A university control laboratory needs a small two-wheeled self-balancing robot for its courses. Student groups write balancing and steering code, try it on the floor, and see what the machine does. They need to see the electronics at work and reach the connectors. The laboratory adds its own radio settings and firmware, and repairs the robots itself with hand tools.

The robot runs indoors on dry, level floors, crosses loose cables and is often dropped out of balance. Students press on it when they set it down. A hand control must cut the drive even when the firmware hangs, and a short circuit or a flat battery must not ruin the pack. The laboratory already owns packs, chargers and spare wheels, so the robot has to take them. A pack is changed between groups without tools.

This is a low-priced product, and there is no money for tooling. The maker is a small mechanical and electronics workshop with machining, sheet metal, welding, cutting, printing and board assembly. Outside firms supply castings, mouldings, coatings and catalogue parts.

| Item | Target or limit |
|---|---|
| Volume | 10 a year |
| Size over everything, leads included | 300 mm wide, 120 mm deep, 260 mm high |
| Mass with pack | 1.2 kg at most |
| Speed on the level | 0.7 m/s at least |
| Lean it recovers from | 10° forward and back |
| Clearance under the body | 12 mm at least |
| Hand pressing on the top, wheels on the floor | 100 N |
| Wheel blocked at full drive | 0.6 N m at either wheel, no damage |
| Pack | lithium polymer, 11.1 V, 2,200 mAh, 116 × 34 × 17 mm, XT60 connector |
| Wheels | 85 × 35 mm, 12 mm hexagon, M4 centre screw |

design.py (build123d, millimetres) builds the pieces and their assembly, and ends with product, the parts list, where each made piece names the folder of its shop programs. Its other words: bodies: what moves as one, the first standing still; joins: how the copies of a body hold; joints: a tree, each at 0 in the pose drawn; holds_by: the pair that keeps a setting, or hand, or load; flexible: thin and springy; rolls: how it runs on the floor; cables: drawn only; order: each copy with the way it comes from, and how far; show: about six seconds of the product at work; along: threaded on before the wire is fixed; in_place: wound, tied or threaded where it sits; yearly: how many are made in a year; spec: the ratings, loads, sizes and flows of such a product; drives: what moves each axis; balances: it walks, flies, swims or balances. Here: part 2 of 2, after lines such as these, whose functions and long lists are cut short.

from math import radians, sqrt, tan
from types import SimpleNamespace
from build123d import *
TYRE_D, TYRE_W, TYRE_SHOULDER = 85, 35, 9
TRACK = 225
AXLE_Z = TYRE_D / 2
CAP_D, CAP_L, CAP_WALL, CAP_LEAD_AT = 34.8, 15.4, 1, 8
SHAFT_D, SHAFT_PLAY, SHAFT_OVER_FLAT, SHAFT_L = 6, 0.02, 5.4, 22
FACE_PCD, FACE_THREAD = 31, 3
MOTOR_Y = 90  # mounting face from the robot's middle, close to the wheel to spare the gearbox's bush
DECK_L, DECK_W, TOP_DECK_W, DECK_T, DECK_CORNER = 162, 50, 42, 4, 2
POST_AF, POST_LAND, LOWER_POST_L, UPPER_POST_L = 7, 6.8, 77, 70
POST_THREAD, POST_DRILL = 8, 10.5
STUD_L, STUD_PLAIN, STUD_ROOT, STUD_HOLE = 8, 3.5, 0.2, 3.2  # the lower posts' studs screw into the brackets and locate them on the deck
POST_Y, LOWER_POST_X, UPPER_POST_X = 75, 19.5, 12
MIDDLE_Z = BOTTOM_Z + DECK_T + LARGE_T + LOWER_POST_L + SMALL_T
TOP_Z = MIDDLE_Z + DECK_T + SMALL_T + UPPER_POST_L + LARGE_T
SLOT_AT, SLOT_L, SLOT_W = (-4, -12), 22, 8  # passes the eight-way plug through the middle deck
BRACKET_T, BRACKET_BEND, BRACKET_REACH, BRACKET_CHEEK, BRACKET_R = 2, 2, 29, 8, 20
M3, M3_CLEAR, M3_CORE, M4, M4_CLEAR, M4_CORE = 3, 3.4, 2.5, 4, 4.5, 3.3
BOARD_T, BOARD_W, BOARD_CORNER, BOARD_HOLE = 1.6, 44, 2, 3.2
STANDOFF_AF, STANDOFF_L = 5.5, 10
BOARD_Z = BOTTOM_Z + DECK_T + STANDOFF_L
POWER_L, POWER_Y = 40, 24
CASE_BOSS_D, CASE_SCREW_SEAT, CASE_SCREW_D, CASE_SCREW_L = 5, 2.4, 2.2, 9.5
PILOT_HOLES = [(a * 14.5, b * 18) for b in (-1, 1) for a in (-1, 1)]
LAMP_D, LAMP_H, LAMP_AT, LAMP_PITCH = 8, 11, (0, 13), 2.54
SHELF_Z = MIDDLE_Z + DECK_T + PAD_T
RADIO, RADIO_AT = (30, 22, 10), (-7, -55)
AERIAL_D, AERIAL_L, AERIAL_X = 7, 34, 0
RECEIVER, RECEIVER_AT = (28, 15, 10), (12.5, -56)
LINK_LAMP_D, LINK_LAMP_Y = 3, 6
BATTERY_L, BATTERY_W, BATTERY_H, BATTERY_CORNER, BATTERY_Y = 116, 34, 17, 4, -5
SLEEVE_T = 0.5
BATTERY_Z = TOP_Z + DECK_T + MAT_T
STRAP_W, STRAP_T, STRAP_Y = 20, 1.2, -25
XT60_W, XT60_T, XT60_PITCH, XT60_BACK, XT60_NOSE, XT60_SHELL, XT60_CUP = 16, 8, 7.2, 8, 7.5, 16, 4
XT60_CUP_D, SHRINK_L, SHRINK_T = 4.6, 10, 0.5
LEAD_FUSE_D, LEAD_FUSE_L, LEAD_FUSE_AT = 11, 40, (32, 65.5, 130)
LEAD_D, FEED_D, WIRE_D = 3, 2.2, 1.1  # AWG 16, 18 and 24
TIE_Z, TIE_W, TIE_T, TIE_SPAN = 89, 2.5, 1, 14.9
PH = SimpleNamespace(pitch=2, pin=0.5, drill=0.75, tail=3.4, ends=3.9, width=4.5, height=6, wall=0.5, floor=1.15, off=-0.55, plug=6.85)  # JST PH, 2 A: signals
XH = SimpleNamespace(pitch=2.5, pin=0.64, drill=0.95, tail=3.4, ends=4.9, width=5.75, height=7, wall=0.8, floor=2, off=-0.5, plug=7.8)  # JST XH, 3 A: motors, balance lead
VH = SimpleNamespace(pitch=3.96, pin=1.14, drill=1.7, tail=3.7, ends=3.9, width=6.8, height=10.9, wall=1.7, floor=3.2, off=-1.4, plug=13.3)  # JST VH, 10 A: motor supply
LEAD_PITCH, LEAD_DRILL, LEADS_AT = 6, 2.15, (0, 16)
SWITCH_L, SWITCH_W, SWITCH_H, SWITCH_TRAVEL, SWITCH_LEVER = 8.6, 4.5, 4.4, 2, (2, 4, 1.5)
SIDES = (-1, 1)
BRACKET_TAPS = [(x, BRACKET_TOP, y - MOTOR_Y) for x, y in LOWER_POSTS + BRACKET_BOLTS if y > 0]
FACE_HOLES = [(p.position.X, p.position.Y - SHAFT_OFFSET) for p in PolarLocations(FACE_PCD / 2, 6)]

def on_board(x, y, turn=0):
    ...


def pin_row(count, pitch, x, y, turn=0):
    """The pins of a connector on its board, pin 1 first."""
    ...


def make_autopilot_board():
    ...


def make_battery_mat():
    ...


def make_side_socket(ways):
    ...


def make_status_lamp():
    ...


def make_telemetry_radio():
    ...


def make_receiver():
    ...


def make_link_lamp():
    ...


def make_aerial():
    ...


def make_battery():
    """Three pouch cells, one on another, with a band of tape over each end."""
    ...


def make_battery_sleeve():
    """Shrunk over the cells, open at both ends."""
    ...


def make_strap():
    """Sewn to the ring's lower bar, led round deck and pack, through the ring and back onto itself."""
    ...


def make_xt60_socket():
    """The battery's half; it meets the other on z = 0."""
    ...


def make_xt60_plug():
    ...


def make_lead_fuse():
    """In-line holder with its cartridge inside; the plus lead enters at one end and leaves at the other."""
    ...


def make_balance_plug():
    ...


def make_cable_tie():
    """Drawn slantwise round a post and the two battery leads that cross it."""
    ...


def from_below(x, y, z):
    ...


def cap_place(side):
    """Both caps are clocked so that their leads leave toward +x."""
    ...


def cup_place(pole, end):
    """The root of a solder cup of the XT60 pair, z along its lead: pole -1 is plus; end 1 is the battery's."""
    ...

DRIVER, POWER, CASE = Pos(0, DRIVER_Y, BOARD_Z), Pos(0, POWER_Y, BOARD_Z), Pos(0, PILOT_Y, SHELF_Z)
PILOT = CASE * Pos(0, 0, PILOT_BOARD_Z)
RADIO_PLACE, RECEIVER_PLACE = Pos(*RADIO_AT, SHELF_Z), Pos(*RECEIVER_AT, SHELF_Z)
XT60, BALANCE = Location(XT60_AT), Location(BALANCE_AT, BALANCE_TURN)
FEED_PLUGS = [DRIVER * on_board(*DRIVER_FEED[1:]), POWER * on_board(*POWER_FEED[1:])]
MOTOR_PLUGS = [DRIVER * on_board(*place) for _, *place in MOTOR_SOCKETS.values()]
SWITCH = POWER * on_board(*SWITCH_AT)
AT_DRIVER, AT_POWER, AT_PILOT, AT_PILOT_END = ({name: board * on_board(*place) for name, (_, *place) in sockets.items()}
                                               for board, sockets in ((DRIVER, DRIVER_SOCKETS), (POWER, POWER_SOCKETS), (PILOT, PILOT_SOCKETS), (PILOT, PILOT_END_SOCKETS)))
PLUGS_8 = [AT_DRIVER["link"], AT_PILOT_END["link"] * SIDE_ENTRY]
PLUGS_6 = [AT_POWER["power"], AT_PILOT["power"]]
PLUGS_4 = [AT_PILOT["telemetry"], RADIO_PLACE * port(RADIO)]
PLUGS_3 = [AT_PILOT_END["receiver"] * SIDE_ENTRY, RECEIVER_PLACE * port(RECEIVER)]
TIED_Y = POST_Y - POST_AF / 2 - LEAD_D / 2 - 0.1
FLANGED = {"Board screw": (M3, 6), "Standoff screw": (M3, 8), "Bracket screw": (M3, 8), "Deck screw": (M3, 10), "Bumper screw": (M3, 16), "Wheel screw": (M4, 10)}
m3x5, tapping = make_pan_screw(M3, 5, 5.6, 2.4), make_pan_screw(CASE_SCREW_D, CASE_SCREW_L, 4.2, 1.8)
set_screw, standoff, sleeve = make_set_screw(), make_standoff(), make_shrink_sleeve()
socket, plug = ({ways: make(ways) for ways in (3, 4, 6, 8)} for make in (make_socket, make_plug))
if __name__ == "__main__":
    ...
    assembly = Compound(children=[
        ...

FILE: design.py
        PILOT * make_autopilot_board(),  # Autopilot board-1
        PILOT * on_board(*LAMP_AT) * make_status_lamp(),  # Status LED-1
        *[CASE * from_below(x, y, CASE_SCREW_SEAT) * tapping for x, y in PILOT_HOLES],  # Case screw
        AT_DRIVER["link"] * socket[8],  # Eight way socket-1
        *[place * socket[6] for place in PLUGS_6],  # Six way socket
        *[AT_PILOT[name] * socket[4] for name in ("telemetry", "gps", "i2c")],  # Four way socket
        AT_PILOT["switch"] * socket[3],  # Three way socket-1
        AT_PILOT_END["link"] * make_side_socket(8),  # Eight way side socket-1
        AT_PILOT_END["receiver"] * make_side_socket(3),  # Three way side socket-1
        *[place * plug[8] for place in PLUGS_8],  # Eight way plug
        *[place * plug[6] for place in PLUGS_6],  # Six way plug
        *[place * plug[4] for place in PLUGS_4],  # Four way plug
        *[place * plug[3] for place in PLUGS_3],  # Three way plug
        RADIO_PLACE * make_telemetry_radio(),  # Telemetry radio-1
        Location((AERIAL_X, RADIO_AT[1] - RADIO[0] / 2, SHELF_Z + RADIO[2] / 2), (90, 0, 0)) * make_aerial(),  # Aerial-1
        RECEIVER_PLACE * make_receiver(),  # Receiver-1
        RECEIVER_PLACE * Pos(0, LINK_LAMP_Y, RECEIVER[2]) * make_link_lamp(),  # Link LED-1
        Location((0, BATTERY_Y, TOP_Z + DECK_T)) * make_battery_mat(),  # Battery mat-1
        Location((0, BATTERY_Y, BATTERY_Z)) * make_battery(),  # Battery-1
        Location((0, BATTERY_Y, BATTERY_Z)) * make_battery_sleeve(),  # Battery sleeve-1
        Location((0, STRAP_Y, BATTERY_Z)) * make_strap(),  # Strap-1
        XT60 * make_xt60_socket(),  # XT60 socket-1
        XT60 * make_xt60_plug(),  # XT60 plug-1
        Pos(*LEAD_FUSE_AT) * make_lead_fuse(),  # Lead fuse-1
        *[cup_place(-1, end) * sleeve for end in SIDES],  # Red sleeve
        *[cup_place(1, end) * sleeve for end in SIDES],  # Black sleeve
        BALANCE * make_balance_plug(),  # Balance plug-1
        Location((LOWER_POST_X, POST_Y - LEAD_D / 2 - 0.1, TIE_Z), (0, 45, 0)) * make_cable_tie(),  # Cable tie-1
    ])


# ---------------------------------------------------------------- harness

def loom(colours, d, *stations):
    """Wires side by side. A station is a point, the way they run there, and the step from one wire to the next."""
    wires = []
    for k, colour in enumerate(colours):
        through = []
        for point, way, step in stations:
            way, step = Vector(way).normalized(), Vector(step)
            across = (step - way * step.dot(way)).normalized() * step.length if step.length else step
            through.append(["frame", list(Vector(point) + across * (k - (len(colours) - 1) / 2)), list(way)])
        wires.append({"d": d, "finish": f"{colour} plastic", "through": through})
    return wires


def wire(colour, d, *stations):
    return loom([colour], d, *[(point, way, (0, 0, 0)) for point, way in stations])


def mouth(place, way, series=PH):
    """The station at which wires leave a plug (way 1) or enter it (way -1)."""
    frame = Plane(place)
    return frame.origin + frame.z_dir * (series.floor + series.plug - 0.5), frame.z_dir * way, frame.x_dir * series.pitch


def cup(pole, end):
    """Two stations, in the solder cup and at the mouth of its sleeve, in the order from the battery to the board."""
    return [((cup_place(pole, end) * Pos(0, 0, z)).position, -Plane(XT60).z_dir) for z in (XT60_CUP / 2, SHRINK_L)[::-end]]


def cap_exit(side):
    return (cap_place(side) * Pos(CAP_D / 2 - CAP_WALL - 0.5, 0, -CAP_LEAD_AT)).position, (1, 0, 0), FLAT_Y


FLAT_X, FLAT_Y = (WIRE_D + 0.2, 0, 0), (0, WIRE_D + 0.2, 0)
PACK_END, BOARD_TOP = BATTERY_Y + BATTERY_L / 2 - SLEEVE_T, BOARD_Z + BOARD_T
LEAD_PADS = [(x, y + POWER_Y, BOARD_TOP) for x, y in pin_row(2, LEAD_PITCH, *LEADS_AT)]
FUSE_ENDS = [(*LEAD_FUSE_AT[:2], LEAD_FUSE_AT[2] + s * (LEAD_FUSE_L / 2 - 0.5)) for s in SIDES]  # lower and upper
MOTOR_WIRES = ["red", "black", "green", "blue", "yellow", "white"]


def copies(piece, *numbers):
    return [f"{piece}-{n}" for n in numbers]


def span(piece, first, last):
    return copies(piece, *range(first, last + 1))


def put(names, way, travel):
    return {"put": names, "from": list(way), "travel": travel}


def made(folder, material, finish):
    return {"folder": folder, "material": material, "finish": finish}


def unit(name, material, finish, grams):
    return {"bought": name, "material": material, "finish": finish, "grams": grams}


def thread(d, pitch, start, end, male=False):
    return {"male": male, "d": d, "pitch": pitch, "from": list(start), "to": list(end)}


def bracket_steps(n):
    """One arm holds a bracket under the deck, while the other screws in the two posts that locate it, and then its two screws."""
    return [put([f"Motor bracket-{n}"], DOWN, 20), put(span("Lower post", 2 * n - 1, 2 * n), UP, 20), put(span("Bracket screw", 2 * n - 1, 2 * n), UP, 20)]


def pillar_steps(pillar, screw, count):
    """One arm holds a pillar by its hexagon, while the other drives its screw from below."""
    return [step for n in range(1, count + 1) for step in (put([f"{pillar}-{n}"], UP, 20), put([f"{screw}-{n}"], DOWN, 20))]


def drive_steps(n, side):
    """One side's gearmotor, hub and wheel."""
    out = (0, side, 0)
    return [
        {"put": [f"Gearmotor-{n}", f"Encoder cap-{n}", f"Output shaft-{n}"], "path": [[0, -side * (SHAFT_L + 1), 0], [0, 0, -45]]},
        put(span("Motor screw", 6 * n - 5, 6 * n), out, 25),
        put([f"Hub-{n}"], out, 25),
        put(span("Set screw", 2 * n - 1, 2 * n), UP, 15),
        put([f"Rim-{n}", f"Tyre-{n}", f"Tyre insert-{n}"], out, 40),
        put([f"Wheel screw-{n}"], out, 25),
    ]


def sleeved(name, half, n, way):
    """One half of the XT60 pair, with the sleeves over its cups."""
    return {"group": name, "steps": [{"put": [half]}, put([f"Red sleeve-{n}", f"Black sleeve-{n}"], way, 12)]}


UP, DOWN, RIGHT, LEFT = (0, 0, 1), (0, 0, -1), (0, -1, 0), (0, 1, 0)
GEARMOTOR = "gear motor 37 mm, 12 V, 30:1, 200 rpm, 0.18 N m, 2 A stall, with 11-pulse Hall encoder"
PACK = "lithium polymer battery pack 3S 11.1 V 2200 mAh 30C with XT60 and balance leads"
TELEMETRY, RC = "telemetry radio 433 MHz 5 V 0.5 W with stub aerial", "radio control receiver 2.4 GHz 5 V 0.2 W, SBUS"
WHEEL = "hobby wheel 85 x 35 for a 12 mm hexagon, nylon rim with glued rubber tyre and foam insert"
STRAP = "hook-and-loop battery strap 20 x 200 with ring"
SLIDE_SWITCH = "slide switch SPDT, 8.6 x 4.4, 2 mm travel, lever 4, right angle"
WAYS = {"Three": 3, "Four": 4, "Six": 6, "Eight": 8}
DRIVER_PARTS = ["Eight way socket-1", "Motor socket-1", "Motor socket-2", "Feed socket-1", "Fuse holder-1"]
POWER_PARTS = ["Six way socket-1", "Feed socket-2"]
PILOT_PARTS = ["Six way socket-2", *span("Four way socket", 1, 3), "Three way socket-1", "Eight way side socket-1", "Three way side socket-1", "Status LED-1"]
MATED = [("Eight way plug-1", "Eight way socket-1"), ("Eight way plug-2", "Eight way side socket-1"),
         *[(f"{kind} plug-{n}", f"{kind} socket-{n}") for kind in ("Six way", "Motor", "Feed") for n in (1, 2)],
         ("Four way plug-1", "Four way socket-1"), ("Four way plug-2", "Telemetry radio-1"), ("Three way plug-1", "Three way side socket-1"),
         ("Three way plug-2", "Receiver-1"), ("Fuse-1", "Fuse holder-1"), ("XT60 plug-1", "XT60 socket-1")]

product = {
    "name": "Two-wheeled self-balancing robot",
    "yearly": 10,
    "pieces": {
        "Bottom deck": made("bottom_deck", "acrylic", "clear"),
        "Middle deck": made("middle_deck", "acrylic", "clear"),
        "Top deck": made("top_deck", "acrylic", "clear"),
        "Lower post": {**made("lower_post", "aluminium 6061-T6", "aluminium"),
                       "threads": [thread(M3, 0.5, (0, 0, -STUD_PLAIN), (0, 0, -STUD_L), male=True), thread(M3, 0.5, (0, 0, LOWER_POST_L), (0, 0, LOWER_POST_L - POST_THREAD))]},
        "Upper post": {**made("upper_post", "aluminium 6061-T6", "aluminium"),
                       "threads": [thread(M3, 0.5, (0, 0, 0), (0, 0, POST_THREAD)), thread(M3, 0.5, (0, 0, UPPER_POST_L), (0, 0, UPPER_POST_L - POST_THREAD))]},
        "Motor bracket": {**made("motor_bracket", "mild steel S235", "black paint"), "threads": [thread(M3, 0.5, (x, y, z), (x, y - BRACKET_T, z)) for x, y, z in BRACKET_TAPS]},
        "Bumper": made("bumper", "aluminium 6061-T6", "aluminium"),
        "Hub": made("hub", "brass C360", "brass"),
        "Driver board": made("driver_board", "FR4", "black plastic"),
        "Power board": made("power_board", "FR4", "black plastic"),
        "Autopilot board": made("autopilot_board", "FR4", "green plastic"),
        "Autopilot tray": made("autopilot_tray", "PA12", "black plastic"),
        "Autopilot lid": made("autopilot_lid", "acrylic", "clear"),
        "Foam pad": made("foam_pad", "foam", "dark grey foam"),
        "Battery mat": made("battery_mat", "rubber", "black rubber"),
        "Rim": unit(WHEEL, "PA6", "black plastic", 21),
        "Tyre": unit(WHEEL, "rubber", "black rubber", 34),
        "Tyre insert": unit(WHEEL, "foam", "dark grey foam", 2),
        "Gearmotor": {**unit(GEARMOTOR, "steel", "zinc steel", 162), "threads": [thread(M3, 0.5, (x, y, 0), (x, y, -FACE_THREAD)) for x, y in FACE_HOLES]},
        "Encoder cap": unit(GEARMOTOR, "ABS", "black plastic", 3),
        "Output shaft": unit(GEARMOTOR, "stainless steel", "steel", 7),
        "Battery": unit(PACK, "lithium polymer cells", "#2a2422 plastic", 155),
        "Battery sleeve": unit(PACK, "PVC", "#e06a30 plastic", 7),
        # The balance plug and the sleeved XT60 socket come fitted to the pack's leads
        "Balance plug": unit("JST XH plug, 4 ways", "PA66", "white plastic", 0.5),
        "XT60 socket": unit("XT60 connector, female, 30 A", "PA66", "#f0b040 plastic", 3.5),
        "XT60 plug": unit("XT60 connector, male, 30 A", "PA66", "#f0b040 plastic", 3.5),
        **{f"{colour.title()} sleeve": unit(f"heat-shrink tube 6 to 2 mm, adhesive lined, {SHRINK_L} long, {colour}", "polyolefin", finish, 0.1)
           for colour, finish in (("red", "#b01830 plastic"), ("black", "black plastic"))},
        "Strap": {**unit(STRAP, "fabric", "black fabric", 3), "flexible": True},
        "Telemetry radio": unit(TELEMETRY, "ABS", "#26221f plastic", 9),
        "Aerial": unit(TELEMETRY, "TPE", "black plastic", 4),
        "Receiver": unit(RC, "ABS", "#303238 plastic", 6),
        "Link LED": unit(RC, "epoxy", "#b8ff80 plastic", 0.1),
        "Status LED": unit("LED 8 mm blue diffused, 3 V 20 mA", "epoxy", "#30b4ff plastic", 0.6),
        "Stop switch": unit(SLIDE_SWITCH, "zinc steel", "zinc steel", 0.37),
        "Stop lever": unit(SLIDE_SWITCH, "pom", "black plastic", 0.04),
        "Feed socket": unit("JST VH socket B2P-VH, 10 A", "PA66", "#d8d4c8 plastic", 0.5),
        "Feed plug": unit("JST VH plug VHR-2N, 10 A", "PA66", "white plastic", 0.8),
        "Motor socket": unit("JST XH socket B6B-XH-A, 3 A", "PA66", "#d8d4c8 plastic", 0.6),
        "Motor plug": unit("JST XH plug XHP-6, 3 A", "PA66", "white plastic", 0.7),
        "Fuse holder": unit("MINI blade fuse holder for boards, 20 A", "PA66", "black plastic", 1.5),
        "Fuse": unit("MINI blade fuse 5 A 32 V", "PA66", "#c8a064 plastic", 0.5),
        "Lead fuse": unit("in-line fuse holder for 5 x 20 cartridges, 10 A, with ceramic fuse 10 A of high breaking capacity", "PA66", "black plastic", 6),
        **{f"{word} way socket": unit(f"JST PH socket B{n}B-PH-K, 2 A", "PA66", "#d8d4c8 plastic", round(0.06 * n, 2)) for word, n in WAYS.items()},
        **{f"{word} way side socket": unit(f"JST PH socket S{WAYS[word]}B-PH-K, 2 A", "PA66", "#d8d4c8 plastic", round(0.07 * WAYS[word], 2)) for word in ("Three", "Eight")},
        **{f"{word} way plug": unit(f"JST PH plug PHR-{n}, 2 A", "PA66", "white plastic", round(0.06 * n, 2)) for word, n in WAYS.items()},
        "Cable tie": {**unit("cable tie 2.5 x 100, nylon, 80 N", "PA66", "natural white nylon", 0.3), "flexible": True},
        "Standoff": {**unit(f"hexagon standoff M3 x {STANDOFF_L}, female-female, {STANDOFF_AF} across flats, brass", "brass", "brass", 1.76),
                     "threads": [thread(M3, 0.5, (0, 0, end), (0, 0, STANDOFF_L / 2)) for end in (0, STANDOFF_L)]},
        **{name: {**unit(f"flanged button head socket screw ISO 7380-2 M{d} x {length}, with nylon locking patch", "steel", "zinc steel", round(d * d * (0.033 + 0.005 * length), 2)),
                  "threads": [thread(d, {M3: 0.5, M4: 0.7}[d], (0, 0, 0), (0, 0, -length), male=True)]} for name, (d, length) in FLANGED.items()},
        "Large washer": unit("large or penny washer ISO7093 M3, 9 x 0.8, zinc steel", "mild steel", "zinc steel", 0.35),
        "Small washer": {"bought": "ISO7089 M3"},
        "Motor screw": {"bought": "ISO7045 M3x5"},
        "Set screw": {"bought": "ISO4026 M3x4"},
        "Case screw": {"bought": "TAPPING 2.2x9.5"},
    },
    "bodies": {
        "frame": ["Bottom deck-1"],
        **{f"{name} wheel": [f"Output shaft-{n}", f"Hub-{n}", f"Rim-{n}", f"Tyre-{n}", f"Tyre insert-{n}", f"Wheel screw-{n}", *span("Set screw", 2 * n - 1, 2 * n)]
           for n, name in ((1, "right"), (2, "left"))},
        "stop lever": ["Stop lever-1"],
    },
    "joins": [
        *[[f"Rim-{n}", f"Hub-{n}", "press"] for n in (1, 2)],
        # Medium-strength thread-locker
        *[[screw, f"Hub-{n}", "glue"] for n in (1, 2) for screw in span("Set screw", 2 * n - 1, 2 * n)],
        *[[screw, f"Gearmotor-{n}", "glue"] for n in (1, 2) for screw in span("Motor screw", 6 * n - 5, 6 * n)],
        *[[part, "Driver board-1", "solder"] for part in DRIVER_PARTS],
        *[[part, "Power board-1", "solder"] for part in [*POWER_PARTS, "Stop switch-1"]],
        *[[part, "Autopilot board-1", "solder"] for part in PILOT_PARTS],
        *[[a, b, "press"] for a, b in MATED],  # plugs and fuse hold by their spring contacts and pull out by hand
        *[[f"{colour} sleeve-{n}", half, "glue"] for colour in ("Red", "Black") for n, half in ((1, "XT60 plug-1"), (2, "XT60 socket-1"))],
        *[[name, "Middle deck-1", "glue"] for name in span("Foam pad", 1, 8)],
        *[[name, above, "glue"] for name, above in zip(span("Foam pad", 1, 8), ["Autopilot tray-1"] * 4 + ["Telemetry radio-1"] * 2 + ["Receiver-1"] * 2)],
        ["Battery mat-1", "Top deck-1", "glue"],
        ["Strap-1", "Top deck-1", "tie"],
        ["Strap-1", "Battery sleeve-1", "tie"],
        ["Cable tie-1", "Lower post-4", "tie"],
    ],
    "joints": [
        *[{"name": f"{name} wheel", "type": "hinge", "on": "frame", "moves": f"{name} wheel", "at": [0, side * MOTOR_Y, AXLE_Z], "axis": [0, 1, 0]}
          for name, side in (("right", -1), ("left", 1))],
        {"name": "stop", "type": "slide", "on": "frame", "moves": "stop lever", "at": list((SWITCH * Pos(0, 0, SWITCH_H / 2)).position), "axis": list(RIGHT),
         "range": [0, SWITCH_TRAVEL], "holds_by": ["Stop lever-1", "Stop switch-1"]},
    ],
    # The 12 V gearmotors run free at 185 rpm on 11.1 V. They give 0.6 N m at 1.85 A, which a charged pack drives through a stalled one
    "drives": [{"joint": f"{name} wheel", "by": [f"Gearmotor-{n}", f"Output shaft-{n}"], "rated": 0.18, "peak": 0.6, "speed": 1110} for n, name in ((1, "right"), (2, "left"))],
    "balances": True,
    "rolls": {"along": [1, 0, 0], "wheels": [["right wheel", "Tyre-1"], ["left wheel", "Tyre-2"]]},
    # Supply rails
    #   11.1 V (12.6 charged), 4.2 A peak: battery, XT60, 10 A fuse in the plus lead, main transistor of the power board, keyed 10 A feed lead, 5 A fuse, both bridges of the driver board
    #   5 V, 2 A: step-down converter of the power board, six-way power lead, autopilot, and from there receiver and telemetry radio
    #   5 V, 0.05 A: regulator of the driver board, for its pulse decoder, its comparators and both encoders
    #   3.3 V, 0.6 A: regulator of the autopilot board, for processor and sensors
    # Loads and inputs
    #   stop switch: in the gate line of the main transistor, behind the 9.7 V cut-off; it takes the supply from drives and autopilot without any firmware
    #   right and left motor: one bridge each on the driver board, whose shunt and comparator limit the current to 2.1 A in a stall or a reversal; red and black of its six-way lead, 3 A plug
    #   a wheel that stays blocked: a resettable fuse in the motor's line holds the rated 0.7 A and opens within seconds at the stall current
    #   right and left encoder: green, blue, yellow and white of the same lead, dividers on the driver board, eight-way link, timers of the autopilot
    #   motor commands: two servo pulses in the eight-way link, through series resistors; without pulses the driver stops both motors
    #   battery voltage and current: power board, six-way power lead, analogue inputs of the autopilot, which stops the motors when the pack is low
    #   receiver, with the motor-stop switch of the transmitter: three-way lead; telemetry radio: four-way lead
    # The autopilot's sockets for satellite receiver, I2C and arming button are spare
    # The firmware goes in through the test pads of driver and autopilot
    "cables": [
        *wire("#b01830", LEAD_D, ((7, PACK_END, 228), LEFT), ((18.5, 64, 226), (1, 0.4, -0.7)), *cup(-1, 1)),
        *wire("black", LEAD_D, ((-11, PACK_END, 233), LEFT), ((1, 63, 234), (1, 0.05, 0)), ((21, 64, 228), (1, 0.2, -0.6)), *cup(1, 1)),
        *wire("#b01830", LEAD_D, *cup(-1, -1), (FUSE_ENDS[1], DOWN)),
        *wire("#b01830", LEAD_D, (FUSE_ENDS[0], DOWN), ((LOWER_POST_X, TIED_Y, TIE_Z + 1.6), (-1, 0, 0)),
              ((-2, 56, 94), (-0.2, -1, 0)), (LEAD_PADS[0], DOWN)),
        *wire("black", LEAD_D, *cup(1, -1), ((39.5, 70, 148), DOWN), ((39.5, 70, 110), DOWN), ((LOWER_POST_X, TIED_Y, TIE_Z - 1.6), (-1, 0, 0)),
              ((4, 55, 90), (-0.2, -1, -0.1)), (LEAD_PADS[1], DOWN)),
        *loom(["#b01830", "black", "black", "black"], WIRE_D, ((10, PACK_END, 235), (0, 1, 0.3), FLAT_X), ((13, 67, 243), (0.4, 0.7, 0.6), (0.6, -1, 0.5)),
              mouth(BALANCE * Pos(0, 0, -XH.floor), -1, XH)),
        *loom(["red", "black"], FEED_D, mouth(FEED_PLUGS[0], 1, VH), ((0, 0.5, 101.5), LEFT, (VH.pitch, 0, 0)), mouth(FEED_PLUGS[1], -1, VH)),
        *loom(MOTOR_WIRES, WIRE_D, cap_exit(-1), ((28, -24, 49), (0.1, 0.2, 1), FLAT_Y), ((31, -33, 75), (0.1, -0.6, 1), (0, 1.2, 0.5)), ((25, -41, 92), (-1, -0.2, 0), (0, 1.8, 0)),
              mouth(MOTOR_PLUGS[0], -1, XH)),
        *loom(MOTOR_WIRES, WIRE_D, cap_exit(1), ((31, 31, 47), (0.2, 0.1, 1), FLAT_Y), ((32, 16, 67), (0, -1, 0.4), (0, 0.5, 1.2)), ((32, -12, 80), (0, -1, 0.9), (0, 0.9, 0.9)),
              ((25, -22, 92), (-1, -0.2, 0), (0, 1.8, 0)), mouth(MOTOR_PLUGS[1], -1, XH)),
        *loom(["black", "white", "white", "yellow", "white", "red", "red", "black"], WIRE_D, mouth(PLUGS_8[1], 1), ((*SLOT_AT, MIDDLE_Z + DECK_T / 2), DOWN, FLAT_X), mouth(PLUGS_8[0], -1)),
        *loom(["red", "red", "yellow", "white", "black", "black"], WIRE_D, mouth(PLUGS_6[0], 1), ((-28, 36, 138), (-0.15, 0.2, 1), FLAT_Y), ((-21, 43, 172), (1, 0, 0), FLAT_Y), mouth(PLUGS_6[1], -1)),
        *loom(["red", "yellow", "white", "black"], WIRE_D, mouth(PLUGS_4[0], 1), ((-11, 14, 173), RIGHT, FLAT_X), ((-8, -22, 157), (0.1, -1, -0.4), FLAT_X), mouth(PLUGS_4[1], -1)),
        *loom(["black", "red", "white"], WIRE_D, mouth(PLUGS_3[0], 1), ((16, -17, 151), RIGHT, FLAT_X), mouth(PLUGS_3[1], -1)),
    ],
    "order": [
        {"put": ["Bottom deck-1"]},  # on a stand, open from below
        put(span("Large washer", 1, 4), UP, 15),
        *bracket_steps(1),
        *bracket_steps(2),
        *pillar_steps("Standoff", "Standoff screw", 8),
        {"group": "driver", "steps": [{"put": ["Driver board-1"]}, put(DRIVER_PARTS, UP, 15), put(["Fuse-1"], UP, 15)]},
        # The battery leads are soldered to their plug and to the power board at the bench, before the board goes in
        {"group": "battery lead", "steps": [*sleeved("battery lead", "XT60 plug-1", 1, -Plane(XT60).z_dir)["steps"], put(["Lead fuse-1"], DOWN, 12)]},
        {"group": "power module", "steps": [{"put": ["Power board-1"]}, put(POWER_PARTS, UP, 15), put(["Stop switch-1", "Stop lever-1"], UP, 15), put(["@battery lead"], UP, 15)]},
        put(["@driver"], UP, 85),
        put(["@power module"], UP, 85),
        put(span("Board screw", 1, 8), UP, 85),
        {"put": ["Cable tie-1"], "in_place": "tied"},
        *drive_steps(1, -1),
        *drive_steps(2, 1),
        put(["Eight way plug-1", "Six way plug-1", *span("Motor plug", 1, 2), *span("Feed plug", 1, 2)], UP, 15),
        {"group": "upper bay", "steps": [{"put": ["Middle deck-1"]}, put(span("Small washer", 5, 8), UP, 15), *pillar_steps("Upper post", "Deck screw", 4)]},
        put(span("Small washer", 1, 4), UP, 15),  # they lie on the posts until the deck's screws clamp them
        put(["@upper bay"], UP, 20),
        put(span("Deck screw", 5, 8), UP, 85),
        {"group": "flight board", "steps": [{"put": ["Autopilot board-1"]}, put(PILOT_PARTS, UP, 15)]},
        {"group": "autopilot", "steps": [{"put": ["Autopilot tray-1"]}, put(["@flight board"], UP, 15), put(["Autopilot lid-1"], UP, 15), put(span("Case screw", 1, 4), DOWN, 15)]},
        put(span("Foam pad", 1, 8), UP, 15),
        put(["@autopilot"], UP, 75),
        put(["Telemetry radio-1", "Aerial-1"], UP, 75),
        put(["Receiver-1", "Link LED-1"], UP, 75),
        put(["Six way plug-2", "Four way plug-1"], UP, 15),
        put(["Eight way plug-2", "Three way plug-1"], RIGHT, 12),
        put(["Four way plug-2", "Three way plug-2"], LEFT, 12),
        put(span("Large washer", 5, 8), UP, 15),
        put(["Top deck-1"], UP, 20),
        put(span("Bumper", 1, 2), UP, 20),
        put(span("Bumper screw", 1, 4), UP, 20),
        put(["Battery mat-1"], UP, 15),
        put(["Battery-1", "Battery sleeve-1", "Balance plug-1"], UP, 25),
        {"put": ["Strap-1"], "in_place": "wound"},
        sleeved("pack lead", "XT60 socket-1", 2, Plane(XT60).z_dir),
        put(["@pack lead"], Plane(XT60).z_dir, 12),
    ],
    "show": [
        {"light": True, "seconds": 0.5},
        {"move": {"roll": 300}, "seconds": 1.8},
        {"move": {"roll": -200}, "seconds": 2.2},
        {"move": {"roll": 30}, "seconds": 1},
        {"move": {"roll": -10}, "seconds": 0.4},
        {"move": {"roll": 0}, "seconds": 0.3},
    ],
    # Loads: a hand pressing down on the top deck, and each motor at stall. A push from the front only tips it, from 7 N on
    "spec": {"grams": 1090, "size": [None, TRACK + TYRE_W, None], "volts": 11.1,
             "loads": [{"on": "Top deck-1", "newtons": 100, "way": list(DOWN), "at": [0, 0, TOP_Z + DECK_T]},
                       *[{"joint": f"{name} wheel", "newton_metres": 0.6} for name in ("right", "left")]]},
}
